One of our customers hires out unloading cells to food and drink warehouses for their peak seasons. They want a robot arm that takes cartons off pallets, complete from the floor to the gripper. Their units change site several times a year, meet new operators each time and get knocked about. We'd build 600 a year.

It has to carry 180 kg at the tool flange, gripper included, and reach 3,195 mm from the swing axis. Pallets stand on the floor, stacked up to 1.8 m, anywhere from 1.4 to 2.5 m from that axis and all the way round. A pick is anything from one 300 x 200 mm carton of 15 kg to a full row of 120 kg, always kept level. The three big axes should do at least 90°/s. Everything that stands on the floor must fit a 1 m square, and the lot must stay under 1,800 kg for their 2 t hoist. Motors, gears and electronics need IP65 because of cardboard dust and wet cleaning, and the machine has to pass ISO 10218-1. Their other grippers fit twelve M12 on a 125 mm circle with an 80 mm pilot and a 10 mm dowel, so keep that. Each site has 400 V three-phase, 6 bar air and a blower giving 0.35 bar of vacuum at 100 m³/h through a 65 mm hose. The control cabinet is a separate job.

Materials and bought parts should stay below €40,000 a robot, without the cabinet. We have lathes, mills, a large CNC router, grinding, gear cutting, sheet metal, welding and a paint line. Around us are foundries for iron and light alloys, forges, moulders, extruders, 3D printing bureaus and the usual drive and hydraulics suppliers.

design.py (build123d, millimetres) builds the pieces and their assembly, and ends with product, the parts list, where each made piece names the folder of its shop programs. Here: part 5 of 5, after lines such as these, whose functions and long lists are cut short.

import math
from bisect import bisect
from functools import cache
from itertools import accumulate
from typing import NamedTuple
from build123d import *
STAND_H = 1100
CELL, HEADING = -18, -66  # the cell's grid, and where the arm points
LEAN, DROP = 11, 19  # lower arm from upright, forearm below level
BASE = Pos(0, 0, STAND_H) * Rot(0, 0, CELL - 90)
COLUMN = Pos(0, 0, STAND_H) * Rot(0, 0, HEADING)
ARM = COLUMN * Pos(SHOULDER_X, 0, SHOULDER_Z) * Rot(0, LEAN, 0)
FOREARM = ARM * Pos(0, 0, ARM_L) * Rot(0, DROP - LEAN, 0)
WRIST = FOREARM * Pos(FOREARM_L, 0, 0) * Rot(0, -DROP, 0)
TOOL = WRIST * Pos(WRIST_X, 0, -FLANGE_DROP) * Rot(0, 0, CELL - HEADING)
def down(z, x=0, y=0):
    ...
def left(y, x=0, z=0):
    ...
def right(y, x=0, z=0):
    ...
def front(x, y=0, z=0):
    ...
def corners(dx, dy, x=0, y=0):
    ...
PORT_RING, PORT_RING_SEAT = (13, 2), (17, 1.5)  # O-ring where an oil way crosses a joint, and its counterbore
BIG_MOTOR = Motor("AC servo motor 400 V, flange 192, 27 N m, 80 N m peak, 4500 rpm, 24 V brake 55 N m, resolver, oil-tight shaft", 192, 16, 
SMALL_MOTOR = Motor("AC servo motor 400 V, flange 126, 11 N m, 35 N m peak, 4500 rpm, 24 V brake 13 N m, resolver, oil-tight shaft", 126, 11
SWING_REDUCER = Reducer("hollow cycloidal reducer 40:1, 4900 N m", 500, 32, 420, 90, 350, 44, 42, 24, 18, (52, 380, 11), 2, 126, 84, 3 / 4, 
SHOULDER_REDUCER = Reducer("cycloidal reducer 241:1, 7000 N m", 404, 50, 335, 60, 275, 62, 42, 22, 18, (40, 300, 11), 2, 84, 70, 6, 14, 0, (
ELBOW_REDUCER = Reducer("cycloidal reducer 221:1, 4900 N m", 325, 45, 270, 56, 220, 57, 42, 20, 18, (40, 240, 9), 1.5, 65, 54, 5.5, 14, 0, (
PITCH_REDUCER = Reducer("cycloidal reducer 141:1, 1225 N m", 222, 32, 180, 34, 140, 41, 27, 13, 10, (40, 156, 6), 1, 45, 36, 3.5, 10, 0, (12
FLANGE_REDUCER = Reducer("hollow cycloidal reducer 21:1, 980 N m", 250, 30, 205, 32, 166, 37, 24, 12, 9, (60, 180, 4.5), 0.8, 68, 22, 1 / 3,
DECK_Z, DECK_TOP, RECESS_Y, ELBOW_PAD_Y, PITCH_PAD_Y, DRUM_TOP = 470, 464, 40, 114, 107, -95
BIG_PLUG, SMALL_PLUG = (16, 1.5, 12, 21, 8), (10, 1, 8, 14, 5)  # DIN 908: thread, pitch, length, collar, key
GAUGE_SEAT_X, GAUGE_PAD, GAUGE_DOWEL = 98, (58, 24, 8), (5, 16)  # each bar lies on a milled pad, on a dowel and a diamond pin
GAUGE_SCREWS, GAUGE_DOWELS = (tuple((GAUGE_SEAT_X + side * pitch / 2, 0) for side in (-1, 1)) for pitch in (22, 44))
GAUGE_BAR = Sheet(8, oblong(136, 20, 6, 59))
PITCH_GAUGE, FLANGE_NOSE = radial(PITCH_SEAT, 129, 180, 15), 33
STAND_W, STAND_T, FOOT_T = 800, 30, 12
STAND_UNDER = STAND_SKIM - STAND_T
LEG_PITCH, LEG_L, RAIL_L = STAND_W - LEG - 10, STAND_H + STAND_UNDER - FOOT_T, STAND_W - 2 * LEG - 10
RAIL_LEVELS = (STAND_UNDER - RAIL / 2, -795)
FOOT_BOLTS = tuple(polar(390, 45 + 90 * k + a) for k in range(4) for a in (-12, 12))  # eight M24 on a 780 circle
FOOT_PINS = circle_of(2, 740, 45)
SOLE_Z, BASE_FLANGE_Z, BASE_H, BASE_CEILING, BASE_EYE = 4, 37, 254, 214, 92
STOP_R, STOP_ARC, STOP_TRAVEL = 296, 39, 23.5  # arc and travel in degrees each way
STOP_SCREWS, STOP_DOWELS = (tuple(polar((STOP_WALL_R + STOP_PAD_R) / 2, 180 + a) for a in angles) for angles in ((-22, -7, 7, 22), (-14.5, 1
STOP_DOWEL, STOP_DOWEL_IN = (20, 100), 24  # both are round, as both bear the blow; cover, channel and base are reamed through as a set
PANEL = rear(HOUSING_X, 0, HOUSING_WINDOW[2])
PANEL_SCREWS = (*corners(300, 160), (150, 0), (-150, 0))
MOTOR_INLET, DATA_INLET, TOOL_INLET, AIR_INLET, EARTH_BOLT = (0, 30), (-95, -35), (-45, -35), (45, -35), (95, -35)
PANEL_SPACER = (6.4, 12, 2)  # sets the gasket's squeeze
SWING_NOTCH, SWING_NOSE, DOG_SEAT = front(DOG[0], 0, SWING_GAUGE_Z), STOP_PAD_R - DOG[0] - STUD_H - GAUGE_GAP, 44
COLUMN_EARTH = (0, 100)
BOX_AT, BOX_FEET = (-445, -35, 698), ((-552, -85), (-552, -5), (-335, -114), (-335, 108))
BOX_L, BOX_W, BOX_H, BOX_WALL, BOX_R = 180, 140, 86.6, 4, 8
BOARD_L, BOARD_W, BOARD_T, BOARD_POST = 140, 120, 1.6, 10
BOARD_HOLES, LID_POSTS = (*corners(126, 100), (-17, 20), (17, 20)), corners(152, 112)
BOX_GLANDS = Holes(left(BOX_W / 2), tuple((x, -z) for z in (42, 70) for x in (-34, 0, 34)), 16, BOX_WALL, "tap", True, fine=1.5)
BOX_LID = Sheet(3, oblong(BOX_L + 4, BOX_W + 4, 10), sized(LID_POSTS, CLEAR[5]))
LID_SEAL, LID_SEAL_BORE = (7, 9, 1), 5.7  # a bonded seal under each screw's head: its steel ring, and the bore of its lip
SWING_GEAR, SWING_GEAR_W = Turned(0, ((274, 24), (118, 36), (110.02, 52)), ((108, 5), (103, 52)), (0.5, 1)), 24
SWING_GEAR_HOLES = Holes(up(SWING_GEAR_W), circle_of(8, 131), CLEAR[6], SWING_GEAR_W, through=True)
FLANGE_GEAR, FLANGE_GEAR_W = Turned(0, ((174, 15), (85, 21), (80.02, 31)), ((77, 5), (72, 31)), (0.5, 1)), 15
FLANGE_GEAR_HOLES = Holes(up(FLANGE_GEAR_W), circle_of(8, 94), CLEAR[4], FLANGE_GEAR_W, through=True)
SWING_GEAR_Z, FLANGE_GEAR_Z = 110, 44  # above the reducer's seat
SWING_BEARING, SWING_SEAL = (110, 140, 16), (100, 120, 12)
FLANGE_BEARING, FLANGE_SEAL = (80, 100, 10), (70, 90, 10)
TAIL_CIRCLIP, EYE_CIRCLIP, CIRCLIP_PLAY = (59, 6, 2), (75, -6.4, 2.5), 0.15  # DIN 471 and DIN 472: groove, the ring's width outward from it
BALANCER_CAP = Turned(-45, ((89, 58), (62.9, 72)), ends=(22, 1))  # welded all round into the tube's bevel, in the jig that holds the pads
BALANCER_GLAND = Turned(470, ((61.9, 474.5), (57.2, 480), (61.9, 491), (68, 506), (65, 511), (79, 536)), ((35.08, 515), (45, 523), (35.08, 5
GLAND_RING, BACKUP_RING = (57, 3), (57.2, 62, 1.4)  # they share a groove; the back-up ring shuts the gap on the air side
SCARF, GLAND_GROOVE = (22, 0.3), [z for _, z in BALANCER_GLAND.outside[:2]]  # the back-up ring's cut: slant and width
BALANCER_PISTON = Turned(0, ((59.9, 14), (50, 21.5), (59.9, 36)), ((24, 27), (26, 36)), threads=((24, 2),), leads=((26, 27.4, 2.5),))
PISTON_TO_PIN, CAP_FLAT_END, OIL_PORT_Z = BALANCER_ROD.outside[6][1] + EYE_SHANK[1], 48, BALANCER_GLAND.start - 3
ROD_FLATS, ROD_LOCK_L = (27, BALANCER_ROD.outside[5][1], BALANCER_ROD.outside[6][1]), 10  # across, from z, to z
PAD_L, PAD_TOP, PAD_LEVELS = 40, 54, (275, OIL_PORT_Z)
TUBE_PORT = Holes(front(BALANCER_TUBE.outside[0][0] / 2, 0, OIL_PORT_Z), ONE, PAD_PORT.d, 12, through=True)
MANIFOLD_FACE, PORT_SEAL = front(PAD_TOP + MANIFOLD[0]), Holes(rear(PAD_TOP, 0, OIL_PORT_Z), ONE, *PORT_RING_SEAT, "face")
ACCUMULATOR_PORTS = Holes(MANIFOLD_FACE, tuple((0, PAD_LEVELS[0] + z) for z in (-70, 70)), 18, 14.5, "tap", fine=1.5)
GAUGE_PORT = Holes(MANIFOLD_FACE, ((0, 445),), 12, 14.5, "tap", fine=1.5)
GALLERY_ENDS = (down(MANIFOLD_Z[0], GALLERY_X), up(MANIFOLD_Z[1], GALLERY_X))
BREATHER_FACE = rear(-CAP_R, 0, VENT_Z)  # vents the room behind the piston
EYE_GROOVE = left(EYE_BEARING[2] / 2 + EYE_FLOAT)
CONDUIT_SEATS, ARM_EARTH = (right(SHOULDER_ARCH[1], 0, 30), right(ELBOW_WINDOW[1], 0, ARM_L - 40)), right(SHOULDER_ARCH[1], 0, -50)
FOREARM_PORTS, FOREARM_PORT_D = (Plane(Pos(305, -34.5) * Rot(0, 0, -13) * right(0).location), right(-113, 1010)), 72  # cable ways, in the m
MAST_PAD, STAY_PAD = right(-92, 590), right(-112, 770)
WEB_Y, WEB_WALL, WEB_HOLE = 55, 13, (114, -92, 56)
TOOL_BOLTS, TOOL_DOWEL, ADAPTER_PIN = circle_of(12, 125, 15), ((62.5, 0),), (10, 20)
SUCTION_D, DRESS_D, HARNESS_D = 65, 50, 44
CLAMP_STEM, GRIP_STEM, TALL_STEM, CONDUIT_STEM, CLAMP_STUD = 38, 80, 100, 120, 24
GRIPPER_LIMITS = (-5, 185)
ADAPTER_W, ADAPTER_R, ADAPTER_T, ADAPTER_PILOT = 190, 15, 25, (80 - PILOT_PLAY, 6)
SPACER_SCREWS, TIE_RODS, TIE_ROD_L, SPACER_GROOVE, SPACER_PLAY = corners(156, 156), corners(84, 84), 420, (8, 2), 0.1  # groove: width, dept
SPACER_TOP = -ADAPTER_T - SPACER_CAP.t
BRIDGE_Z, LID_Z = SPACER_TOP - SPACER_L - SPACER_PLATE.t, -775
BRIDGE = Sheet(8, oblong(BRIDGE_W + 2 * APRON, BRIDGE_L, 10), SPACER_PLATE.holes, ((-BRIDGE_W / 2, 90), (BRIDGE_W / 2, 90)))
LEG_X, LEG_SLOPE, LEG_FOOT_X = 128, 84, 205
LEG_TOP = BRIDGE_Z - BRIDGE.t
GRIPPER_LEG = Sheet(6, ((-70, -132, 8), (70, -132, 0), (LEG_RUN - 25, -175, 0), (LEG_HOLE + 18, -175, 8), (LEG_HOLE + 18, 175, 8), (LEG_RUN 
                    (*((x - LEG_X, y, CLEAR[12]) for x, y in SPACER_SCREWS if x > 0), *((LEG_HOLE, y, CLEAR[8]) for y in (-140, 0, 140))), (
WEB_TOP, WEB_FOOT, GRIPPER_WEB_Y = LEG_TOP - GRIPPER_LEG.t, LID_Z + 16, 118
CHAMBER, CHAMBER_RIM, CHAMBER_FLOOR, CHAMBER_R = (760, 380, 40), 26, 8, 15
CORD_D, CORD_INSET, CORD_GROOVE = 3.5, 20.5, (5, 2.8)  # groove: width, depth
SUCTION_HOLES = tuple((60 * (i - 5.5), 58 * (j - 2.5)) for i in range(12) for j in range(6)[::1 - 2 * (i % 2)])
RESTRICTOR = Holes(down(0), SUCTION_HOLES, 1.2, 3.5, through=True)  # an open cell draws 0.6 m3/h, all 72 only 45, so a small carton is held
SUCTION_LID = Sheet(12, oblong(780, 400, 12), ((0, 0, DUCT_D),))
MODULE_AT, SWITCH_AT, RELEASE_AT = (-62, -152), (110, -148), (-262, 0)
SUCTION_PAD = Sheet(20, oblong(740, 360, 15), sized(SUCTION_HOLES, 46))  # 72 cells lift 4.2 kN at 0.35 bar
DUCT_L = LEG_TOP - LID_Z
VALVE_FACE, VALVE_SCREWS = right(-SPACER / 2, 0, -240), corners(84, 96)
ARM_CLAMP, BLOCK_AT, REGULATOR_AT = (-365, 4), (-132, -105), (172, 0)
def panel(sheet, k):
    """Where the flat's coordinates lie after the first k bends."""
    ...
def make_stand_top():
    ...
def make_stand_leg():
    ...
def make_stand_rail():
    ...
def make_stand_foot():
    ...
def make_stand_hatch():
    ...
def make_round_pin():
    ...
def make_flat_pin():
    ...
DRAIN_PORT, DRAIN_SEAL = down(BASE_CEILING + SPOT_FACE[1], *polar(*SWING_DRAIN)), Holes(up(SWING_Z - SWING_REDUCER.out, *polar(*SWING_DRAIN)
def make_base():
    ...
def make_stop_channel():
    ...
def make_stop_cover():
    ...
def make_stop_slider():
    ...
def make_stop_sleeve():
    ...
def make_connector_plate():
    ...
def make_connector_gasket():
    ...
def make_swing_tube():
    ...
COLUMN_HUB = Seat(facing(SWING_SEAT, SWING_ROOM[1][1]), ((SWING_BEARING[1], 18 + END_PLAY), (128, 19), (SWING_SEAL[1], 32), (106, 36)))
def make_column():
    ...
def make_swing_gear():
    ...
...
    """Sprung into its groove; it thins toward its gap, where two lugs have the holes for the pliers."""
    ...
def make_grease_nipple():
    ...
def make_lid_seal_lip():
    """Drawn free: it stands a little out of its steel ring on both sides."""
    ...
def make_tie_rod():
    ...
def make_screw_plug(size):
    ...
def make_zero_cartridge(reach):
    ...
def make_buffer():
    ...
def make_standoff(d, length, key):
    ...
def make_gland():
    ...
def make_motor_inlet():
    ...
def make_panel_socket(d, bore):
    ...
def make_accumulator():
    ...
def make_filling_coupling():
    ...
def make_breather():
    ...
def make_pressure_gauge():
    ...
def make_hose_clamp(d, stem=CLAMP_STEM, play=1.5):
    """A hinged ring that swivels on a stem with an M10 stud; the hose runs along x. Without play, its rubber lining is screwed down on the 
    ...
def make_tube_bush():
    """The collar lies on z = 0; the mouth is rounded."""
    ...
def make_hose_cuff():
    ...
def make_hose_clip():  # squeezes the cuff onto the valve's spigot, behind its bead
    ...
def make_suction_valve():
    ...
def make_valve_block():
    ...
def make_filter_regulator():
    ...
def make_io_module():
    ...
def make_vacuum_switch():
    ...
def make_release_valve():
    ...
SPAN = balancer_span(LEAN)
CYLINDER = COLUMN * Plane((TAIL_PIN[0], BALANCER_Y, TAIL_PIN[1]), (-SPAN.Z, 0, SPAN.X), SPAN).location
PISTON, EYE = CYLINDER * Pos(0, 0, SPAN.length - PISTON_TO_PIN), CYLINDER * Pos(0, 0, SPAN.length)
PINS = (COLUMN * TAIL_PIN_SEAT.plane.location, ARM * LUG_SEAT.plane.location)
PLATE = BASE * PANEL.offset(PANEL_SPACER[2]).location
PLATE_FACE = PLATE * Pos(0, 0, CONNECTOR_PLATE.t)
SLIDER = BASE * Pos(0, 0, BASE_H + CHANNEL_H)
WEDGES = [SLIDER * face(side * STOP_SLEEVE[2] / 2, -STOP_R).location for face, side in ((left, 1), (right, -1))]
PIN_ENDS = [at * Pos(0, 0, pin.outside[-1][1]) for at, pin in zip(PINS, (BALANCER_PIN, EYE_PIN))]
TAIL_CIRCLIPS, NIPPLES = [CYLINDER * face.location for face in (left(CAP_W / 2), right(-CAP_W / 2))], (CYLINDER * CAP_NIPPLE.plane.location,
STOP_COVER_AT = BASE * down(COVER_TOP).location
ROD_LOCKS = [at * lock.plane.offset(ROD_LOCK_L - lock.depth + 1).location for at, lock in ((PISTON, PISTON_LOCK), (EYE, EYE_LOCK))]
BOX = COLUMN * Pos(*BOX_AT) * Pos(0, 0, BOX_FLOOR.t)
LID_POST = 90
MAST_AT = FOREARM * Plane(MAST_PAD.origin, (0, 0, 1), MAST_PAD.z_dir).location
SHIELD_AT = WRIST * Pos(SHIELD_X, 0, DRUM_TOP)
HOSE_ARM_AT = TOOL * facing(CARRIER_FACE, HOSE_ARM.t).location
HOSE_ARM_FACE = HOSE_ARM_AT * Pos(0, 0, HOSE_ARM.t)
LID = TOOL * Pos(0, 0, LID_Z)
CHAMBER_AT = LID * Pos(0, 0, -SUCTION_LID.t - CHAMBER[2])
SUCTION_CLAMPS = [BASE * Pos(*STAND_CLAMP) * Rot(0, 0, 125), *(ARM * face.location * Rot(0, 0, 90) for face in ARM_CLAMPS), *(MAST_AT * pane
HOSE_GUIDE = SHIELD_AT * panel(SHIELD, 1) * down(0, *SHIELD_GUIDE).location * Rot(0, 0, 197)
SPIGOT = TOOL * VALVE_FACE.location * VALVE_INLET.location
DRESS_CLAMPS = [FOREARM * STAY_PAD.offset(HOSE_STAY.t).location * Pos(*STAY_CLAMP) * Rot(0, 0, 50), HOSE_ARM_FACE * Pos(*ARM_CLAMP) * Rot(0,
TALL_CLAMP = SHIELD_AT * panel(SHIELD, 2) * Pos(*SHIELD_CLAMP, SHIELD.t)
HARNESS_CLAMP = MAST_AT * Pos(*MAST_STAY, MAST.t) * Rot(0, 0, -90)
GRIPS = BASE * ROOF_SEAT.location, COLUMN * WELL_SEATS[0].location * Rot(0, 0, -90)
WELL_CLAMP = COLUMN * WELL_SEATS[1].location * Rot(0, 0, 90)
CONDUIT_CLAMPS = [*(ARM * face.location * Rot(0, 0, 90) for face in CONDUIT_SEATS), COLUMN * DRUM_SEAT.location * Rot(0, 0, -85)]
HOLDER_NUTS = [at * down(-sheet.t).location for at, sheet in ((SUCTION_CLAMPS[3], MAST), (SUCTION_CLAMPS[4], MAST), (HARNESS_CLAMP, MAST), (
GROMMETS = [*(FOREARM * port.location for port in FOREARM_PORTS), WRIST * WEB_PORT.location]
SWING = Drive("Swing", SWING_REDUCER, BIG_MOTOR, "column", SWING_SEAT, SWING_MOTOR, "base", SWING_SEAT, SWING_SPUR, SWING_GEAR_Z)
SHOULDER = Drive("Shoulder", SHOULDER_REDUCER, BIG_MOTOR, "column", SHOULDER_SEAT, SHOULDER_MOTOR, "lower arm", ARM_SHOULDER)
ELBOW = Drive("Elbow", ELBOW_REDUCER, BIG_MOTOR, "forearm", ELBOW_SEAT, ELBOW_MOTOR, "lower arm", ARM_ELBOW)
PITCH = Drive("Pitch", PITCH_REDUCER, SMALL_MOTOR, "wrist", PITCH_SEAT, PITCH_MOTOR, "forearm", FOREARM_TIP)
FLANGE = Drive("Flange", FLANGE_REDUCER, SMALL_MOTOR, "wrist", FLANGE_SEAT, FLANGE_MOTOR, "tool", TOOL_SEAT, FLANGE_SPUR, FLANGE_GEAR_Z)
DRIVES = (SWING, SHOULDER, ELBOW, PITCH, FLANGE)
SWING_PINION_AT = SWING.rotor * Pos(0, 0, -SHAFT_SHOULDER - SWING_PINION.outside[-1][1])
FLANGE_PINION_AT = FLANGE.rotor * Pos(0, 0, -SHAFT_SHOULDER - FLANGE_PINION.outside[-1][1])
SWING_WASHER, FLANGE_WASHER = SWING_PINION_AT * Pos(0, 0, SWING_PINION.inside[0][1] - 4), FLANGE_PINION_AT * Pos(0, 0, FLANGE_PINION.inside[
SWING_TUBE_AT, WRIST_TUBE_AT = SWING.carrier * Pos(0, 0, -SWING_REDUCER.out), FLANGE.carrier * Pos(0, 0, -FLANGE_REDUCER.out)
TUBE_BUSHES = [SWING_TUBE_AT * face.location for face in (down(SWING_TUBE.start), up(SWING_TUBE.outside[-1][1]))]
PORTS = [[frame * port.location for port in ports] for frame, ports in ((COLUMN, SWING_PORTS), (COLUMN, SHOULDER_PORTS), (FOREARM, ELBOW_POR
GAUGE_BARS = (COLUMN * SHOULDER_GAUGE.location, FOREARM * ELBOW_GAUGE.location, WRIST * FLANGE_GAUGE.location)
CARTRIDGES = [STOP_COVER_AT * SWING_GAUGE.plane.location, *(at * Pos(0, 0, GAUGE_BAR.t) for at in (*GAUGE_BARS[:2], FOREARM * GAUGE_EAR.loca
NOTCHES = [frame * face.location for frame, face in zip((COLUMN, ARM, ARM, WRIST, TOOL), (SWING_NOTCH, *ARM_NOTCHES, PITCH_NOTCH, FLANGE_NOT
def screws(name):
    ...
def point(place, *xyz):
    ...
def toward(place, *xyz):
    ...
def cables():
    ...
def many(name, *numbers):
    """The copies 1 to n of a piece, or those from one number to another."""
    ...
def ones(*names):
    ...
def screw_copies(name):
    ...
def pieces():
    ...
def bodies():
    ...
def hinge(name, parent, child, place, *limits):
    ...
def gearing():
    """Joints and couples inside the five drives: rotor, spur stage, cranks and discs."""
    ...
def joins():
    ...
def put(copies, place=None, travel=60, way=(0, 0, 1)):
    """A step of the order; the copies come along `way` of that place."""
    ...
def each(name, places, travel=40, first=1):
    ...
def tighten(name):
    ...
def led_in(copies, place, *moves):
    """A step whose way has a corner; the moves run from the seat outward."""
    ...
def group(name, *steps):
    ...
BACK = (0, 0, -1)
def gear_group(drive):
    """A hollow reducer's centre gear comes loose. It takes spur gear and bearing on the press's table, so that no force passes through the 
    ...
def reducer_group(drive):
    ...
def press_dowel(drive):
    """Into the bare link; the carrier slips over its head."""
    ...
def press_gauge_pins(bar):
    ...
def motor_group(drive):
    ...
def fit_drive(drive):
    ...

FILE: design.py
def order():
    glands = BOX * BOX_GLANDS.plane.location
    return [
        *map(gear_group, (SWING, FLANGE)), *map(reducer_group, DRIVES), *map(motor_group, DRIVES),
        group("converter box", put("Box floor"), put("Box wall", BOX), put(many("Board standoff", len(BOARD_HOLES)), BOX, 110), put("Converter board", BOX, 110), tighten("Board screw"), put(many("Lid standoff", 4), BOX, 110),
              put(many("Cable gland", 6), glands), put("Box gasket", BOX), put("Box lid", BOX), put([*many("Lid seal ring", 4), *many("Lid seal lip", 4)], BOX), tighten("Box lid screw")),
        group("column", put("Column"), *press_gauge_pins(1), put("Earth bolt-2", COLUMN, 300), put("Harness clamp-2", GRIPS[1], 30), put("Harness holder-2", WELL_CLAMP, 30), *fit_drive(SWING), *fit_drive(SHOULDER), *each("Oil plug", PORTS[0] + PORTS[1]), put("Notch stud-1", NOTCHES[0]),
              put("@converter box", BOX), tighten("Box screw")),
        group("connectors", put("Connector plate"), put([*ones("Motor inlet", "Air inlet", "Earth bolt"), *many("Signal inlet", 2)], PLATE), tighten("Inlet screw"), put("Earth nut", PLATE, 30, BACK)),
        group("slider", put("Stop sleeve"), *each("Stop slider", WEDGES)),
        group("turntable", put("Base"), press_dowel(SWING), put("Swing tube", BASE), put("Swing tube O ring", BASE, 240), *each("Tube bush", TUBE_BUSHES), put("Port O ring-1", BASE), put("Oil plug-7", PORTS[3][0], 40), put("Harness clamp-1", GRIPS[0], 240),
              put(many("Stop dowel", 2), BASE), put("Stop channel", BASE, 100), put("@slider", BASE), put("Stop cover", BASE), tighten("Stop screw"), put("Swing cartridge", CARTRIDGES[0]),
              put("Connector gasket", PLATE), put(many("Plate spacer", 6), PLATE), put("@connectors", PLATE), tighten("Connector plate screw"),
              put("@column", BASE, 260), tighten("Swing carrier screw")),
        group("lower arm", put("Lower arm"), press_dowel(SHOULDER), press_dowel(ELBOW), *each("Notch stud", NOTCHES[1:3], first=2)),
        group("forearm", put("Forearm"), press_dowel(PITCH), *press_gauge_pins(2), *fit_drive(ELBOW), *each("Oil plug", PORTS[2], first=5), put("Zeroing cartridge-3", CARTRIDGES[3], 20), *each("Forearm grommet", GROMMETS[:2])),
        group("tool flange", put("Tool flange"), press_dowel(FLANGE), put("Wrist tube", TOOL), put("Wrist tube O ring", TOOL, 150), put("Notch stud-5", NOTCHES[4])),
        group("wrist", put("Wrist housing"), *press_gauge_pins(3), *fit_drive(PITCH), *fit_drive(FLANGE), *each("Wrist oil plug", PORTS[4] + PORTS[5]), put("Notch stud-4", NOTCHES[3]), put("Wrist grommet", GROMMETS[2]),
              put("@tool flange", TOOL, 180, BACK), tighten("Flange carrier screw")),
        group("piston", put("Balancer rod"), put("Piston O ring", CYLINDER, 50, BACK), put("Balancer piston", CYLINDER, 50, BACK), put("Rod set screw-1", ROD_LOCKS[0]), put("Piston seal", CYLINDER, 40, BACK)),
        group("barrel", put("Balancer tube"), put(many("Balancer pad", 2), CYLINDER, 40, (1, 0, 0)), put("Balancer cap", CYLINDER, 60, BACK)),
        group("gland", put("Balancer gland"), put("Rod seal", CYLINDER), put("Rod wiper", CYLINDER), put("Balancer back-up ring", CYLINDER, 40, BACK), put("Balancer O ring", CYLINDER, 40, BACK)),
        group("eye", put("Balancer eye"), put(ones("Eye bearing inner", "Eye bearing outer"), PINS[1]), put("Eye circlip", PINS[1], 20), put("Eye pin", PINS[1], 60, BACK), put("Grease nipple-2", NIPPLES[1], 20)),
        group("balancer", put("@barrel"), put(ones("Tail bearing inner", "Tail bearing outer"), PINS[0]), *each("Tail circlip", TAIL_CIRCLIPS, 20), put("Balancer pin", PINS[0], 60, BACK), put("Grease nipple-1", NIPPLES[0], 20),
              put("Breather", CYLINDER * BREATHER_FACE.location), put("Port O ring-2", CYLINDER, 40, (1, 0, 0)), put("Balancer manifold", CYLINDER, 40, (1, 0, 0)), tighten("Manifold screw"),
              put("@piston", CYLINDER, 440), put("@gland", CYLINDER, 220), put("@eye", CYLINDER), put("Rod set screw-2", ROD_LOCKS[1]),
              put("Bursting plug", CYLINDER, 40, BACK), put("Filling coupling", CYLINDER, 40), put([*many("Accumulator", 2), "Pressure gauge-1"], CYLINDER, 40, (1, 0, 0))),
        group("spacer", put("Spacer cap"), put(many("Tie rod", 4), TOOL, 40, BACK), put("Spacer tube", TOOL, TIE_ROD_L, BACK), put("Spacer plate", TOOL, 60, BACK), put("Gripper bridge", TOOL, 60, BACK),
              put(many("Tie rod washer", 4), TOOL, 40, BACK), put(many("Tie rod nut", 4), TOOL, 40, BACK), tighten("Blanking screw")),
        group("adapter", put("Gripper adapter"), put("Adapter dowel", TOOL, 30)),
        group("hose end", put("Hose cuff"), put("Hose clip", SPIGOT, 30, BACK)),
        group("legs", put("Gripper leg-1"), put(many("Gripper web", 2), TOOL, 120, (-1, 0, 0)), put("Gripper leg-2", TOOL, 120, (-1, 0, 0))),
        group("gripper", put("Suction chamber"), put("Suction pad", TOOL, 40, BACK), put("Chamber seal", TOOL), put("Suction lid", TOOL), tighten("Chamber screw"), put(ones("IO module", "Vacuum switch", "Release valve", "Duct ring"), TOOL), tighten("Module screw"),
              put("Suction duct", TOOL), put("Duct ring-2", TOOL), put("@legs", TOOL, 400), tighten("Leg screw"), put("@spacer", TOOL, 100), led_in(screw_copies("Bridge screw"), TOOL, (0, 0, 50), (400, 0, 0)),
              led_in(many("Bridge nut", 4), TOOL, (0, 0, -80), (0, 400, 0)), put("Hose arm", HOSE_ARM_AT, 60, BACK), tighten("Hose arm screw")),
        put(many("Stand foot", 4)), put(many("Stand leg", 4), BASE), put(many("Stand rail", 5, 8), BASE, 850), put(many("Stand rail", 4), BASE, 120), put("Stand top", BASE), put(ones("Round pin", "Flat pin"), BASE), tighten("Locating pin screw"),
        put("@turntable", BASE), *(led_in([f"Foot {part}-{k}"], BASE, (0, 0, 70), (x, y, 0)) for part in ("washer", "bolt") for k, (x, y) in enumerate(FOOT_BOLTS, 1)),
        put("Stand hatch", BASE, 120, BACK), tighten("Hatch screw"), put("@lower arm", SHOULDER.case, 150, BACK), tighten("Shoulder carrier screw"), put("Earth bolt-3", ARM * ARM_EARTH.location, 240),
        *each("Shoulder buffer", [ARM * face.location for face in SHOULDER_BUFFERS]), *each("Elbow buffer", [ARM * face.location for face in ELBOW_BUFFERS]),
        put("@balancer", PINS[0], 260), put(many("Pin washer", 2), PINS[0]), tighten("Tail pin screw"), tighten("Lug pin screw"),
        put("@forearm", ELBOW.case, 120), tighten("Elbow carrier screw"), put("@wrist", PITCH.case, 160), put("Pressure ring", PITCH.case, 120, BACK), tighten("Pitch carrier screw"),
        *each("Gauge bar", GAUGE_BARS), *(tighten(f"{drive.name} gauge screw") for drive in (SHOULDER, ELBOW, FLANGE)), *each("Zeroing cartridge", CARTRIDGES[1:3]), put("Flange cartridge", CARTRIDGES[4]),
        put("Hose mast", MAST_AT), tighten("Mast screw"), put("Hose stay", MAST_AT), tighten("Stay screw"), put("Wrist shield", WRIST), tighten("Shield screw"),
        put("@adapter", TOOL, 40, BACK), tighten("Adapter screw"), put("@gripper", TOOL, 40, BACK), led_in(screw_copies("Spacer screw"), TOOL, (0, 0, -41), (700, 0, 0)),
        put("Suction valve", TOOL * VALVE_FACE.location), tighten("Valve screw"), put("@hose end", SPIGOT, 30), put(ones("Pilot valves", "Filter regulator"), HOSE_ARM_FACE), tighten("Air unit screw"),
        *each("Suction hose holder", SUCTION_CLAMPS), *each("Dress hose holder", DRESS_CLAMPS), put("Tall hose holder", TALL_CLAMP), put("Hose guide", HOSE_GUIDE), put("Harness holder", HARNESS_CLAMP),
        *each("Holder nut", HOLDER_NUTS, 25), *each("Conduit holder", CONDUIT_CLAMPS, 240),
    ]


def move(seconds, swing=0, shoulder=0, elbow=0, flange=0):
    assert GRIPPER_LIMITS[0] <= A6 + flange <= GRIPPER_LIMITS[1]
    return {"move": {"swing": swing, "shoulder": shoulder, "elbow": elbow, "pitch": -shoulder - elbow, "flange": flange}, "seconds": seconds}


A1, A2, A3, A5, A6 = HEADING - CELL + 90, LEAN - 90, 90 + DROP - LEAN, -DROP, CELL - HEADING

if __name__ == "__main__":
    assembly = Compound(children=[
        *[BASE * Pos(*spot, -STAND_H) * make_stand_foot() for spot in corners(LEG_PITCH, LEG_PITCH)],  # Stand foot
        *[BASE * Pos(*spot, FOOT_T - STAND_H) * make_stand_leg() for spot in corners(LEG_PITCH, LEG_PITCH)],  # Stand leg
        *[BASE * Rot(0, 0, 90 * k) * front(-RAIL_L / 2, LEG_PITCH / 2, z).location * make_stand_rail() for z in RAIL_LEVELS for k in range(4)],  # Stand rail
        BASE * Pos(0, 0, STAND_UNDER) * make_stand_top(),  # Stand top-1
        BASE * down(STAND_UNDER).location * make_stand_hatch(),  # Stand hatch-1
        BASE * Pos(*FOOT_PINS[0]) * make_round_pin(),  # Round pin-1
        BASE * Pos(*FOOT_PINS[1]) * Rot(0, 0, 45) * make_flat_pin(),  # Flat pin-1
        BASE * make_base(),  # Base-1
        *[BASE * Pos(*spot, BASE_FLANGE_Z - 2) * make_ring(25, 44, 4) for spot in FOOT_BOLTS],  # Foot washer
        *[BASE * Pos(*spot, BASE_FLANGE_Z + 2) * make_hex_bolt(24, 65, 36, 15) for spot in FOOT_BOLTS],  # Foot bolt
        BASE * Pos(0, 0, BASE_H) * make_stop_channel(),  # Stop channel-1
        STOP_COVER_AT * make_stop_cover(),  # Stop cover-1
        *[BASE * Pos(*spot, BASE_H - STOP_DOWEL_IN) * make_dowel(*STOP_DOWEL) for spot in STOP_DOWELS],  # Stop dowel
        *[at * make_stop_slider() for at in WEDGES],  # Stop slider
        SLIDER * left(0, -STOP_R).location * make_stop_sleeve(),  # Stop sleeve-1
        BASE * PANEL.offset(-0.5).location * make_connector_gasket(),  # Connector gasket-1
        *[BASE * PANEL.location * Pos(*spot) * make_ring(*PANEL_SPACER) for spot in PANEL_SCREWS],  # Plate spacer
        PLATE * make_connector_plate(),  # Connector plate-1
        PLATE_FACE * Pos(*MOTOR_INLET) * make_motor_inlet(),  # Motor inlet-1
        *[PLATE_FACE * Pos(*spot) * make_panel_socket(23, 19) for spot in (DATA_INLET, TOOL_INLET)],  # Signal inlet
        PLATE_FACE * Pos(*AIR_INLET) * make_panel_socket(21, 12),  # Air inlet-1
        PLATE_FACE * Pos(*EARTH_BOLT) * make_hex_bolt(8, 16, 13, 5.3),  # Earth bolt-1
        COLUMN * Pos(*COLUMN_EARTH, DECK_TOP) * make_hex_bolt(8, 16, 13, 5.3),  # Earth bolt-2
        ARM * ARM_EARTH.location * make_hex_bolt(8, 16, 13, 5.3),  # Earth bolt-3
        PLATE * down(0, *EARTH_BOLT).location * make_nut(8, 13, 6.8),  # Earth nut-1
        SWING_TUBE_AT * make_swing_tube(),  # Swing tube-1
        SWING_TUBE_AT * Pos(0, 0, 9.3) * make_o_ring(100, 2),  # Swing tube O ring-1
        COLUMN * make_column(),  # Column-1
        ARM * make_lower_arm(),  # Lower arm-1
        FOREARM * make_forearm(),  # Forearm-1
        FOREARM * PITCH_OUTPUT[0].plane.location * make_pressure_ring(),  # Pressure ring-1
        WRIST * make_wrist_housing(),  # Wrist housing-1
        TOOL * make_tool_flange(),  # Tool flange-1
        WRIST_TUBE_AT * make_wrist_tube(),  # Wrist tube-1
        WRIST_TUBE_AT * Pos(0, 0, 7.3) * make_o_ring(68, 2),  # Wrist tube O ring-1
        SWING.case * make_reducer_case(SWING_REDUCER),  # Swing reducer case-1
        SWING.carrier * make_reducer_carrier(SWING_REDUCER),  # Swing reducer carrier-1
        *[at * make_reducer_crank(SWING_REDUCER) for at in SWING.cranks],  # Swing reducer crank
        *[at * make_reducer_disc(SWING_REDUCER) for at in SWING.discs],  # Swing reducer disc
        *[at * make_main_bearing(SWING_REDUCER) for at in SWING.bearings],  # Swing reducer bearing
        SWING.seal * make_output_seal(SWING_REDUCER),  # Swing reducer seal-1
        SWING.case * make_input_sleeve(SWING_REDUCER, SWING_GEAR, SWING_GEAR_HOLES, SWING_GEAR_Z),  # Swing reducer input-1
        SWING.carrier * down(SWING_REDUCER.height).location * make_ball_bearing(*SWING_BEARING),  # Swing reducer centre bearing-1
        SWING.gear * make_swing_gear(),  # Swing gear-1
        SWING_PINION_AT * make_swing_pinion(),  # Swing pinion-1
        SWING_WASHER * make_ring(10.5, 28, 4),  # Swing pinion washer-1
        SWING.gear * Pos(0, 0, SWING_GEAR.outside[1][1]) * make_bearing_ring(SWING_BEARING, False),  # Swing gear bearing inner-1
        SWING.gear * Pos(0, 0, SWING_GEAR.outside[1][1]) * make_bearing_ring(SWING_BEARING, True),  # Swing gear bearing outer-1
        COLUMN * COLUMN_HUB.plane.offset(-COLUMN_HUB.steps[2][1]).location * make_shaft_seal(*SWING_SEAL),  # Swing tube seal-1
        SWING.o_ring * make_o_ring(SWING_REDUCER.spigot - 5, 3),  # Swing case O ring-1
        SWING.dowel * make_diamond_pin(SWING_REDUCER.dowel, 2 * SWING_REDUCER.dowel),  # Swing dowel-1
        SWING.face * make_motor_case(BIG_MOTOR),  # Swing motor case-1
        SWING.face * make_motor_stator(BIG_MOTOR),  # Swing motor stator-1
        SWING.face * make_motor_brake(BIG_MOTOR),  # Swing motor brake-1
        SWING.face * make_motor_resolver(BIG_MOTOR),  # Swing motor resolver-1
        SWING.rotor * make_motor_rotor(BIG_MOTOR),  # Swing motor rotor-1
        *[at * make_ball_bearing(*BIG_MOTOR.bearing) for at in SWING.motor_bearings],  # Swing motor bearing
        SWING.motor_o_ring * make_o_ring(BIG_MOTOR.pilot - 4, 2),  # Swing motor O ring-1
        SWING.plugs[0] * make_plug(BIG_MOTOR.sockets[0][0]),  # Swing power plug-1
        SWING.plugs[1] * make_plug(BIG_MOTOR.sockets[1][0]),  # Swing signal plug-1
        *screws("Swing case screw"),  # Swing case screw
        *screws("Swing carrier screw"),  # Swing carrier screw
        *screws("Swing motor screw"),  # Swing motor screw
        SHOULDER.case * make_reducer_case(SHOULDER_REDUCER),  # Shoulder reducer case-1
        SHOULDER.carrier * make_reducer_carrier(SHOULDER_REDUCER),  # Shoulder reducer carrier-1
        *[at * make_reducer_crank(SHOULDER_REDUCER) for at in SHOULDER.cranks],  # Shoulder reducer crank
        *[at * make_reducer_disc(SHOULDER_REDUCER) for at in SHOULDER.discs],  # Shoulder reducer disc
        *[at * make_main_bearing(SHOULDER_REDUCER) for at in SHOULDER.bearings],  # Shoulder reducer bearing
        SHOULDER.seal * make_output_seal(SHOULDER_REDUCER),  # Shoulder reducer seal-1
        SHOULDER.case * make_input_gear(SHOULDER_REDUCER, BIG_MOTOR, SHOULDER.reach),  # Shoulder reducer input-1
        SHOULDER.o_ring * make_o_ring(SHOULDER_REDUCER.spigot - 5, 3),  # Shoulder case O ring-1
        SHOULDER.dowel * make_diamond_pin(SHOULDER_REDUCER.dowel, 2 * SHOULDER_REDUCER.dowel),  # Shoulder dowel-1
        SHOULDER.face * make_motor_case(BIG_MOTOR),  # Shoulder motor case-1
        SHOULDER.face * make_motor_stator(BIG_MOTOR),  # Shoulder motor stator-1
        SHOULDER.face * make_motor_brake(BIG_MOTOR),  # Shoulder motor brake-1
        SHOULDER.face * make_motor_resolver(BIG_MOTOR),  # Shoulder motor resolver-1
        SHOULDER.rotor * make_motor_rotor(BIG_MOTOR),  # Shoulder motor rotor-1
        *[at * make_ball_bearing(*BIG_MOTOR.bearing) for at in SHOULDER.motor_bearings],  # Shoulder motor bearing
        SHOULDER.motor_o_ring * make_o_ring(BIG_MOTOR.pilot - 4, 2),  # Shoulder motor O ring-1
        SHOULDER.plugs[0] * make_plug(BIG_MOTOR.sockets[0][0]),  # Shoulder power plug-1
        SHOULDER.plugs[1] * make_plug(BIG_MOTOR.sockets[1][0]),  # Shoulder signal plug-1
        *screws("Shoulder case screw"),  # Shoulder case screw
        *screws("Shoulder carrier screw"),  # Shoulder carrier screw
        *screws("Shoulder motor screw"),  # Shoulder motor screw
        ELBOW.case * make_reducer_case(ELBOW_REDUCER),  # Elbow reducer case-1
        ELBOW.carrier * make_reducer_carrier(ELBOW_REDUCER),  # Elbow reducer carrier-1
        *[at * make_reducer_crank(ELBOW_REDUCER) for at in ELBOW.cranks],  # Elbow reducer crank
        *[at * make_reducer_disc(ELBOW_REDUCER) for at in ELBOW.discs],  # Elbow reducer disc
        *[at * make_main_bearing(ELBOW_REDUCER) for at in ELBOW.bearings],  # Elbow reducer bearing
        ELBOW.seal * make_output_seal(ELBOW_REDUCER),  # Elbow reducer seal-1
        ELBOW.case * make_input_gear(ELBOW_REDUCER, BIG_MOTOR, ELBOW.reach),  # Elbow reducer input-1
        ELBOW.o_ring * make_o_ring(ELBOW_REDUCER.spigot - 5, 3),  # Elbow case O ring-1
        ELBOW.dowel * make_diamond_pin(ELBOW_REDUCER.dowel, 2 * ELBOW_REDUCER.dowel),  # Elbow dowel-1
        ELBOW.face * make_motor_case(BIG_MOTOR),  # Elbow motor case-1
        ELBOW.face * make_motor_stator(BIG_MOTOR),  # Elbow motor stator-1
        ELBOW.face * make_motor_brake(BIG_MOTOR),  # Elbow motor brake-1
        ELBOW.face * make_motor_resolver(BIG_MOTOR),  # Elbow motor resolver-1
        ELBOW.rotor * make_motor_rotor(BIG_MOTOR),  # Elbow motor rotor-1
        *[at * make_ball_bearing(*BIG_MOTOR.bearing) for at in ELBOW.motor_bearings],  # Elbow motor bearing
        ELBOW.motor_o_ring * make_o_ring(BIG_MOTOR.pilot - 4, 2),  # Elbow motor O ring-1
        ELBOW.plugs[0] * make_plug(BIG_MOTOR.sockets[0][0]),  # Elbow power plug-1
        ELBOW.plugs[1] * make_plug(BIG_MOTOR.sockets[1][0]),  # Elbow signal plug-1
        *screws("Elbow case screw"),  # Elbow case screw
        *screws("Elbow carrier screw"),  # Elbow carrier screw
        *screws("Elbow motor screw"),  # Elbow motor screw
        PITCH.case * make_reducer_case(PITCH_REDUCER),  # Pitch reducer case-1
        PITCH.carrier * make_reducer_carrier(PITCH_REDUCER),  # Pitch reducer carrier-1
        *[at * make_reducer_crank(PITCH_REDUCER) for at in PITCH.cranks],  # Pitch reducer crank
        *[at * make_reducer_disc(PITCH_REDUCER) for at in PITCH.discs],  # Pitch reducer disc
        *[at * make_main_bearing(PITCH_REDUCER) for at in PITCH.bearings],  # Pitch reducer bearing
        PITCH.seal * make_output_seal(PITCH_REDUCER),  # Pitch reducer seal-1
        PITCH.case * make_input_gear(PITCH_REDUCER, SMALL_MOTOR, PITCH.reach),  # Pitch reducer input-1
        PITCH.o_ring * make_o_ring(PITCH_REDUCER.spigot - 5, 3),  # Pitch case O ring-1
        PITCH.dowel * make_diamond_pin(PITCH_REDUCER.dowel, 2 * PITCH_REDUCER.dowel),  # Pitch dowel-1
        PITCH.face * make_motor_case(SMALL_MOTOR),  # Pitch motor case-1
        PITCH.face * make_motor_stator(SMALL_MOTOR),  # Pitch motor stator-1
        PITCH.face * make_motor_brake(SMALL_MOTOR),  # Pitch motor brake-1
        PITCH.face * make_motor_resolver(SMALL_MOTOR),  # Pitch motor resolver-1
        PITCH.rotor * make_motor_rotor(SMALL_MOTOR),  # Pitch motor rotor-1
        *[at * make_ball_bearing(*SMALL_MOTOR.bearing) for at in PITCH.motor_bearings],  # Pitch motor bearing
        PITCH.motor_o_ring * make_o_ring(SMALL_MOTOR.pilot - 4, 2),  # Pitch motor O ring-1
        PITCH.plugs[0] * make_plug(SMALL_MOTOR.sockets[0][0]),  # Pitch power plug-1
        PITCH.plugs[1] * make_plug(SMALL_MOTOR.sockets[1][0]),  # Pitch signal plug-1
        *screws("Pitch case screw"),  # Pitch case screw
        *screws("Pitch carrier screw"),  # Pitch carrier screw
        *screws("Pitch motor screw"),  # Pitch motor screw
        FLANGE.case * make_reducer_case(FLANGE_REDUCER),  # Flange reducer case-1
        FLANGE.carrier * make_reducer_carrier(FLANGE_REDUCER),  # Flange reducer carrier-1
        *[at * make_reducer_crank(FLANGE_REDUCER) for at in FLANGE.cranks],  # Flange reducer crank
        *[at * make_reducer_disc(FLANGE_REDUCER) for at in FLANGE.discs],  # Flange reducer disc
        *[at * make_main_bearing(FLANGE_REDUCER) for at in FLANGE.bearings],  # Flange reducer bearing
        FLANGE.seal * make_output_seal(FLANGE_REDUCER),  # Flange reducer seal-1
        FLANGE.case * make_input_sleeve(FLANGE_REDUCER, FLANGE_GEAR, FLANGE_GEAR_HOLES, FLANGE_GEAR_Z),  # Flange reducer input-1
        FLANGE.carrier * down(FLANGE_REDUCER.height).location * make_ball_bearing(*FLANGE_BEARING),  # Flange reducer centre bearing-1
        FLANGE.gear * make_flange_gear(),  # Flange gear-1
        FLANGE_PINION_AT * make_flange_pinion(),  # Flange pinion-1
        FLANGE_WASHER * make_ring(6.4, 17, 3),  # Flange pinion washer-1
        FLANGE.gear * Pos(0, 0, FLANGE_GEAR.outside[1][1]) * make_bearing_ring(FLANGE_BEARING, False),  # Flange gear bearing inner-1
        FLANGE.gear * Pos(0, 0, FLANGE_GEAR.outside[1][1]) * make_bearing_ring(FLANGE_BEARING, True),  # Flange gear bearing outer-1
        WRIST * WRIST_HUB.plane.offset(-WRIST_HUB.steps[2][1]).location * make_shaft_seal(*FLANGE_SEAL),  # Flange tube seal-1
        FLANGE.o_ring * make_o_ring(FLANGE_REDUCER.spigot - 5, 3),  # Flange case O ring-1
        FLANGE.dowel * make_diamond_pin(FLANGE_REDUCER.dowel, 2 * FLANGE_REDUCER.dowel),  # Flange dowel-1
        FLANGE.face * make_motor_case(SMALL_MOTOR),  # Flange motor case-1
        FLANGE.face * make_motor_stator(SMALL_MOTOR),  # Flange motor stator-1
        FLANGE.face * make_motor_brake(SMALL_MOTOR),  # Flange motor brake-1
        FLANGE.face * make_motor_resolver(SMALL_MOTOR),  # Flange motor resolver-1
        FLANGE.rotor * make_motor_rotor(SMALL_MOTOR),  # Flange motor rotor-1
        *[at * make_ball_bearing(*SMALL_MOTOR.bearing) for at in FLANGE.motor_bearings],  # Flange motor bearing
        FLANGE.motor_o_ring * make_o_ring(SMALL_MOTOR.pilot - 4, 2),  # Flange motor O ring-1
        FLANGE.plugs[0] * make_plug(SMALL_MOTOR.sockets[0][0]),  # Flange power plug-1
        FLANGE.plugs[1] * make_plug(SMALL_MOTOR.sockets[1][0]),  # Flange signal plug-1
        *screws("Flange case screw"),  # Flange case screw
        *screws("Flange carrier screw"),  # Flange carrier screw
        *screws("Flange motor screw"),  # Flange motor screw
        *[at * make_screw_plug(BIG_PLUG) for ports in PORTS[:4] for at in ports],  # Oil plug
        *[at * make_screw_plug(SMALL_PLUG) for ports in PORTS[4:] for at in ports],  # Wrist oil plug
        BASE * DRAIN_SEAL.plane.offset(-DRAIN_SEAL.depth / 2).location * make_o_ring(*PORT_RING),  # Port O ring-1
        CYLINDER * PORT_SEAL.plane.offset(-PORT_SEAL.depth / 2).location * make_o_ring(*PORT_RING),  # Port O ring-2
        CARTRIDGES[0] * make_zero_cartridge(SWING_NOSE),  # Swing cartridge-1
        *[at * make_zero_cartridge(GAUGE_BAR.t) for at in CARTRIDGES[1:4]],  # Zeroing cartridge
        CARTRIDGES[4] * make_zero_cartridge(GAUGE_BAR.t + FLANGE_NOSE),  # Flange cartridge-1
        *[at * make_gauge_bar() for at in GAUGE_BARS],  # Gauge bar
        *[at * Pos(*GAUGE_DOWELS[0], -GAUGE_DOWEL[1] / 2) * make_dowel(*GAUGE_DOWEL) for at in GAUGE_BARS],  # Gauge dowel
        *[at * Pos(*GAUGE_DOWELS[1], -GAUGE_DOWEL[1] / 2) * make_diamond_pin(*GAUGE_DOWEL) for at in GAUGE_BARS],  # Gauge diamond pin
        *[at * make_notch_stud() for at in NOTCHES],  # Notch stud
        *[ARM * face.location * make_buffer() for face in SHOULDER_BUFFERS],  # Shoulder buffer
        *[ARM * face.location * make_buffer() for face in ELBOW_BUFFERS],  # Elbow buffer
        COLUMN * Pos(*BOX_AT) * make_box_floor(),  # Box floor-1
        BOX * make_box_wall(),  # Box wall-1
        *[BOX * Pos(*spot) * make_standoff(3, BOARD_POST, 5.5) for spot in BOARD_HOLES],  # Board standoff
        BOX * Pos(0, 0, BOARD_POST) * make_converter_board(),  # Converter board-1
        *[BOX * Pos(*spot) * make_standoff(5, LID_POST, 8) for spot in LID_POSTS],  # Lid standoff
        *[BOX * BOX_GLANDS.plane.location * Pos(*spot) * make_gland() for spot in BOX_GLANDS.spots],  # Cable gland
        BOX * Pos(0, 0, BOX_H - 0.8) * make_box_gasket(),  # Box gasket-1
        BOX * Pos(0, 0, LID_POST) * make_box_lid(),  # Box lid-1
        *[BOX * Pos(*spot, LID_POST + BOX_LID.t) * make_ring(*LID_SEAL) for spot in LID_POSTS],  # Lid seal ring
        *[BOX * Pos(*spot, LID_POST + BOX_LID.t) * make_lid_seal_lip() for spot in LID_POSTS],  # Lid seal lip
        CYLINDER * make_balancer_tube(),  # Balancer tube-1
        CYLINDER * make_balancer_cap(),  # Balancer cap-1
        CYLINDER * make_balancer_gland(),  # Balancer gland-1
        CYLINDER * make_balancer_manifold(),  # Balancer manifold-1
        *[CYLINDER * Pos(0, 0, z) * make_balancer_pad() for z in PAD_LEVELS],  # Balancer pad
        *[at * make_set_screw(6, ROD_LOCK_L) for at in ROD_LOCKS],  # Rod set screw
        PISTON * make_balancer_piston(),  # Balancer piston-1
        PISTON * make_balancer_rod(),  # Balancer rod-1
        EYE * make_balancer_eye(),  # Balancer eye-1
        PISTON * Pos(0, 0, 14) * make_u_cup(50, 60, 7),  # Piston seal-1
        CYLINDER * down(BALANCER_GLAND.inside[1][1]).location * make_u_cup(35, 45, 7),  # Rod seal-1
        CYLINDER * Pos(0, 0, (sum(GLAND_GROOVE) - BACKUP_RING[2]) / 2) * make_o_ring(*GLAND_RING),  # Balancer O ring-1
        CYLINDER * down(GLAND_GROOVE[1]).location * make_backup_ring(),  # Balancer back-up ring-1

        CYLINDER * left(0).location * make_tail_bearing(False),  # Tail bearing inner-1
        CYLINDER * left(0).location * make_tail_bearing(True),  # Tail bearing outer-1
        EYE * left(0).location * make_eye_bearing(False),  # Eye bearing inner-1
        EYE * left(0).location * make_eye_bearing(True),  # Eye bearing outer-1
        *[at * make_circlip(*TAIL_CIRCLIP) for at in TAIL_CIRCLIPS],  # Tail circlip
        EYE * EYE_GROOVE.location * make_circlip(*EYE_CIRCLIP),  # Eye circlip-1
        *[at * make_grease_nipple() for at in NIPPLES],  # Grease nipple
        PINS[0] * make_balancer_pin(),  # Balancer pin-1
        PINS[1] * make_eye_pin(),  # Eye pin-1
        *[at * make_pin_washer() for at in PIN_ENDS],  # Pin washer
        *[CYLINDER * ACCUMULATOR_PORTS.plane.location * Pos(*spot) * make_accumulator() for spot in ACCUMULATOR_PORTS.spots],  # Accumulator
        CYLINDER * GAUGE_PORT.plane.location * Pos(*GAUGE_PORT.spots[0]) * Rot(0, 0, 90) * make_pressure_gauge(),  # Pressure gauge-1
        CYLINDER * GALLERY_ENDS[0].location * make_screw_plug(BIG_PLUG),  # Bursting plug-1
        CYLINDER * GALLERY_ENDS[1].location * make_filling_coupling(),  # Filling coupling-1
        CYLINDER * BREATHER_FACE.location * make_breather(),  # Breather-1
        CYLINDER * Pos(0, 0, BALANCER_GLAND.inside[2][1]) * make_shaft_seal(35, 45, 7),  # Rod wiper-1
        PISTON * Pos(0, 0, 31.8) * make_o_ring(22.5, 2),  # Piston O ring-1
        MAST_AT * make_hose_mast(),  # Hose mast-1
        FOREARM * STAY_PAD.location * make_hose_stay(),  # Hose stay-1
        SHIELD_AT * make_wrist_shield(),  # Wrist shield-1
        HOSE_ARM_AT * make_hose_arm(),  # Hose arm-1
        *[at * make_hose_clamp(SUCTION_D) for at in SUCTION_CLAMPS],  # Suction hose holder
        *[at * make_hose_clamp(DRESS_D) for at in DRESS_CLAMPS],  # Dress hose holder
        TALL_CLAMP * make_hose_clamp(DRESS_D, TALL_STEM),  # Tall hose holder-1
        *[at * make_hose_clamp(HARNESS_D) for at in (HARNESS_CLAMP, WELL_CLAMP)],  # Harness holder
        *[at * make_hose_clamp(HARNESS_D, GRIP_STEM, 0) for at in GRIPS],  # Harness clamp
        *[at * make_tube_bush() for at in TUBE_BUSHES],  # Tube bush
        HOSE_GUIDE * make_hose_clamp(SUCTION_D),  # Hose guide-1
        SPIGOT * make_hose_cuff(),  # Hose cuff-1
        SPIGOT * Pos(0, 0, -14) * Rot(0, 0, 180) * make_hose_clip(),  # Hose clip-1
        *[at * make_hose_clamp(HARNESS_D, CONDUIT_STEM) for at in CONDUIT_CLAMPS],  # Conduit holder
        *[at * make_lock_nut(10, 16, 8.4, 3) for at in HOLDER_NUTS],  # Holder nut
        *[at * make_grommet(FOREARM_PORT_D) for at in GROMMETS[:2]],  # Forearm grommet
        GROMMETS[2] * make_grommet(WEB_HOLE[2]),  # Wrist grommet-1
        TOOL * make_gripper_adapter(),  # Gripper adapter-1
        TOOL * Pos(*TOOL_DOWEL[0], -10.5) * make_diamond_pin(*ADAPTER_PIN),  # Adapter dowel-1
        TOOL * Pos(0, 0, SPACER_TOP) * make_spacer_cap(),  # Spacer cap-1
        TOOL * Pos(0, 0, BRIDGE_Z) * make_spacer_plate(),  # Spacer plate-1
        TOOL * make_spacer_tube(),  # Spacer tube-1
        *[TOOL * Pos(*spot, -ADAPTER_T - 1) * make_tie_rod() for spot in TIE_RODS],  # Tie rod
        *[TOOL * down(LEG_TOP, *spot).location * make_ring(13, 24, 2.5) for spot in TIE_RODS],  # Tie rod washer
        *[TOOL * down(LEG_TOP - 2.5, *spot).location * make_lock_nut(12, 18, 10.8, 3.6) for spot in TIE_RODS],  # Tie rod nut
        TOOL * Rot(0, 0, 90) * down(BRIDGE_Z).location * panel(BRIDGE, 1).inverse() * make_gripper_bridge(),  # Gripper bridge-1
        *[TOOL * Rot(0, 0, turn) * down(LEG_TOP, LEG_X).location * make_gripper_leg() for turn in (0, 180)],  # Gripper leg
        *[TOOL * Rot(0, 0, turn) * right(-GRIPPER_WEB_Y).location * make_gripper_web() for turn in (0, 180)],  # Gripper web
        *[TOOL * down(LEG_TOP - GRIPPER_LEG.t, *spot).location * make_lock_nut(12, 18, 10.8, 3.6) for spot in SPACER_SCREWS],  # Bridge nut
        LID * make_suction_duct(),  # Suction duct-1
        *[LID * Pos(0, 0, z) * make_ring(60, 70, 6) for z in (-1, DUCT_L - 5)],  # Duct ring
        LID * Pos(0, 0, -SUCTION_LID.t) * make_suction_lid(),  # Suction lid-1
        CHAMBER_AT * make_suction_chamber(),  # Suction chamber-1
        CHAMBER_AT * Pos(0, 0, CHAMBER[2] - CORD_GROOVE[1] / 2) * make_chamber_seal(),  # Chamber seal-1
        CHAMBER_AT * Pos(0, 0, -SUCTION_PAD.t) * make_suction_pad(),  # Suction pad-1
        TOOL * VALVE_FACE.location * make_suction_valve(),  # Suction valve-1
        HOSE_ARM_FACE * Pos(*BLOCK_AT) * make_valve_block(),  # Pilot valves-1
        HOSE_ARM_FACE * Pos(*REGULATOR_AT) * make_filter_regulator(),  # Filter regulator-1
        LID * Pos(*MODULE_AT) * make_io_module(),  # IO module-1
        LID * Pos(*SWITCH_AT) * make_vacuum_switch(),  # Vacuum switch-1
        LID * Pos(*RELEASE_AT) * make_release_valve(),  # Release valve-1
        *screws("Hatch screw"),  # Hatch screw
        *screws("Locating pin screw"),  # Locating pin screw
        *screws("Stop screw"),  # Stop screw
        *screws("Shoulder gauge screw"),  # Shoulder gauge screw
        *screws("Elbow gauge screw"),  # Elbow gauge screw
        *screws("Flange gauge screw"),  # Flange gauge screw
        *screws("Connector plate screw"),  # Connector plate screw
        *screws("Inlet screw"),  # Inlet screw
        *screws("Swing gear screw"),  # Swing gear screw
        *screws("Swing pinion screw"),  # Swing pinion screw
        *screws("Flange gear screw"),  # Flange gear screw
        *screws("Flange pinion screw"),  # Flange pinion screw
        *screws("Box screw"),  # Box screw
        *screws("Board screw"),  # Board screw
        *screws("Box lid screw"),  # Box lid screw
        *screws("Tail pin screw"),  # Tail pin screw
        *screws("Lug pin screw"),  # Lug pin screw
        *screws("Manifold screw"),  # Manifold screw
        *screws("Mast screw"),  # Mast screw
        *screws("Stay screw"),  # Stay screw
        *screws("Shield screw"),  # Shield screw
        *screws("Adapter screw"),  # Adapter screw
        *screws("Spacer screw"),  # Spacer screw
        *screws("Bridge screw"),  # Bridge screw
        *screws("Leg screw"),  # Leg screw
        *screws("Chamber screw"),  # Chamber screw
        *screws("Valve screw"),  # Valve screw
        *screws("Blanking screw"),  # Blanking screw
        *screws("Hose arm screw"),  # Hose arm screw
        *screws("Air unit screw"),  # Air unit screw
        *screws("Module screw"),  # Module screw
    ])

    gear_joints, gear_couples = gearing()
    rod_in, rod_out = (z + PISTON_TO_PIN - SPAN.length for z in (BALANCER_CAP.outside[-1][1], BALANCER_GLAND.start - BALANCER_PISTON.outside[-1][1]))
    product = {
        "name": "Five-axis palletizing robot, 180 kg, 3195 mm, with stand and vacuum gripper",
        "yearly": 600,
        "pieces": pieces(),
        "bodies": bodies(),
        "joins": joins(),
        "joints": [
            hinge("swing", "base", "column", SWING.case, -185 - A1, 185 - A1),
            hinge("shoulder", "column", "lower arm", SHOULDER.case, -140 - A2, -5 - A2),
            hinge("elbow", "lower arm", "forearm", ELBOW.case, 0 - A3, 155 - A3),
            hinge("pitch", "forearm", "wrist", PITCH.case, -125 - A5, 90 - A5),  # keeps the flange level, and so limits A2 + A3
            hinge("flange", "wrist", "tool", FLANGE.case, -350 - A6, 350 - A6),
            hinge("sliding stop", "base", "stop", SLIDER, -STOP_TRAVEL, STOP_TRAVEL),
            hinge("balancer pivot", "column", "cylinder", CYLINDER * left(0).location),
            {"name": "balancer stroke", "type": "slide", "on": "cylinder", "moves": "rod", "at": point(PISTON), "axis": toward(CYLINDER), "range": [rod_in, rod_out]},
            *gear_joints,
        ],
        "loops": [{"between": ["rod", "lower arm"], "at": point(EYE), "axis": toward(ARM, 0, 1, 0)}],
        "couples": gear_couples,
        "followers": [{"joint": "sliding stop", "between": ["Stop slider-1", "Column-1"], "pushed": True}],
        "stops": [{"joint": "balancer stroke", "at": rod_in, "between": ones("Balancer piston", "Balancer cap")}, {"joint": "balancer stroke", "at": rod_out, "between": ones("Balancer piston", "Balancer gland")},
                  *({"joint": "sliding stop", "at": at, "between": [wedge, "Stop channel-1"]} for at, wedge in zip((-STOP_TRAVEL, STOP_TRAVEL), many("Stop slider", 2)))],
        # Each rating is the lower of the reducer's and of motor torque x ratio x 0.85. The balancer takes up to 5,900 N m off the shoulder.
        # Its oil stands at 90 bar upright; full lean pushes 0.57 l into 1.69 l of gas: 136 bar at rest, 175 after a fast stroke, 200 at 55 C, under the disc's lowest, 226.
        "drives": [{"joint": drive.name.lower(), "by": ones(f"{drive.name} motor stator", f"{drive.name} motor rotor"), "rated": rated, "peak": peak, "speed": speed, "brake": True}
                   for drive, (rated, peak, speed) in zip(DRIVES, ((4900, 12250, 105), (5500, 16000, 107), (4900, 12250, 114), (1225, 3060, 173), (850, 2450, 242)))],
        "tools": [{"on": "Tool flange-1", "at": point(TOOL), "payload_kg": 180}],  # the gripper's own mass is part of the 180 kg
        # Rails, all from the cabinet, through the connector plate:
        #   servo outputs, 400 V three-phase, motor inlet: axes 1 to 3 18 A, 56 A peak (4 x 4 mm2, cables 1 to 3); axes 5 and 6 8 A, 25 A peak (4 x 1.5 mm2, cables 4 and 5)
        #   brake output, 24 V 5 A, motor inlet: a pair in each motor cable; the cabinet's two-channel stop circuit cuts the drives and drops the brakes
        #   converter supply, 24 V 0.3 A, data inlet: cable 11, with the serial pair; the board makes 15 V 0.1 A for five resolver drivers, 5 V and 3.3 V 0.15 A, and reads all resolvers and thermistors each 125 us by cables 6 to 10
        #   earth, 16 mm2: cable 12 to the column and 13 on to the lower arm; forearm and wrist by the earth cores of their motors
        #   tool supply, 24 V 2 A with fieldbus, tool inlet: cable 14 to the I/O module, which switches the pilot valves (16) and reads the vacuum switch (17)
        #   air, 6 bar: tube 15 to the regulator, 18 on to the pilot valves, 19 and 20 to the suction and the release valve; vacuum from the cell's blower: pale hose 21
        # The cabinet holds the fuses. 22 to 24 are sleeves round these cables. The hoses slide in their holders; 21 is a wire-spiral polyurethane hose, which bends to 1.5 diameters.
        # The robot's own harness serves every axis' whole range; the gripper's hoses serve axis 6 within GRIPPER_LIMITS.
        "cables": cables(),
        "order": order(),  # harness, oil and nitrogen go in along the way and are no steps
        "show": [move(0.8, shoulder=-3, elbow=-12), move(1.8, swing=-100, shoulder=22, elbow=-38, flange=100), move(0.8, swing=-100, shoulder=42, elbow=-30, flange=100), move(0.7, swing=-100, shoulder=22, elbow=-38, flange=100),
                 move(1.2, swing=-45, shoulder=-28, elbow=15, flange=45), move(1.1)],
        "mounted": many("Stand foot", 4),  # sixteen M16 anchors and the levelling shims belong to the site
        "stands": False,
        "tolerances": {"together": [["Base", "Stop channel"], ["Stop channel", "Stop cover"]]},
        "spec": {"grams": 1093000 + 340000 + 45000,
                 "ip": 65,  # of gear rooms, motors, plugs and converter box; the cable ways and the gripper are open
                 "mates": [["Tool flange-1", "PCD 125"]], "loads": [{"on": "Tool flange-1", "newtons": 1770, "way": [0, 0, -1]}, {"on": "Suction chamber-1", "newtons": 1700, "way": toward(TOOL, 1, 0, 0)}, {"in": "Balancer tube-1", "bar": 250}],
                 "flows": [{"of": "air", "bar": 0.35, "in": point(CHAMBER_AT, *SUCTION_HOLES[0], 1), "out": point(SPIGOT, 0, 0, -5), "bore": RESTRICTOR.d},
                           {"of": "oil", "bar": 200, "in": point(CYLINDER * TUBE_PORT.plane.location, 0, 0, -5), "out": point(CYLINDER * ACCUMULATOR_PORTS.plane.location, *ACCUMULATOR_PORTS.spots[0], 5), "bore": 9}]},
    }
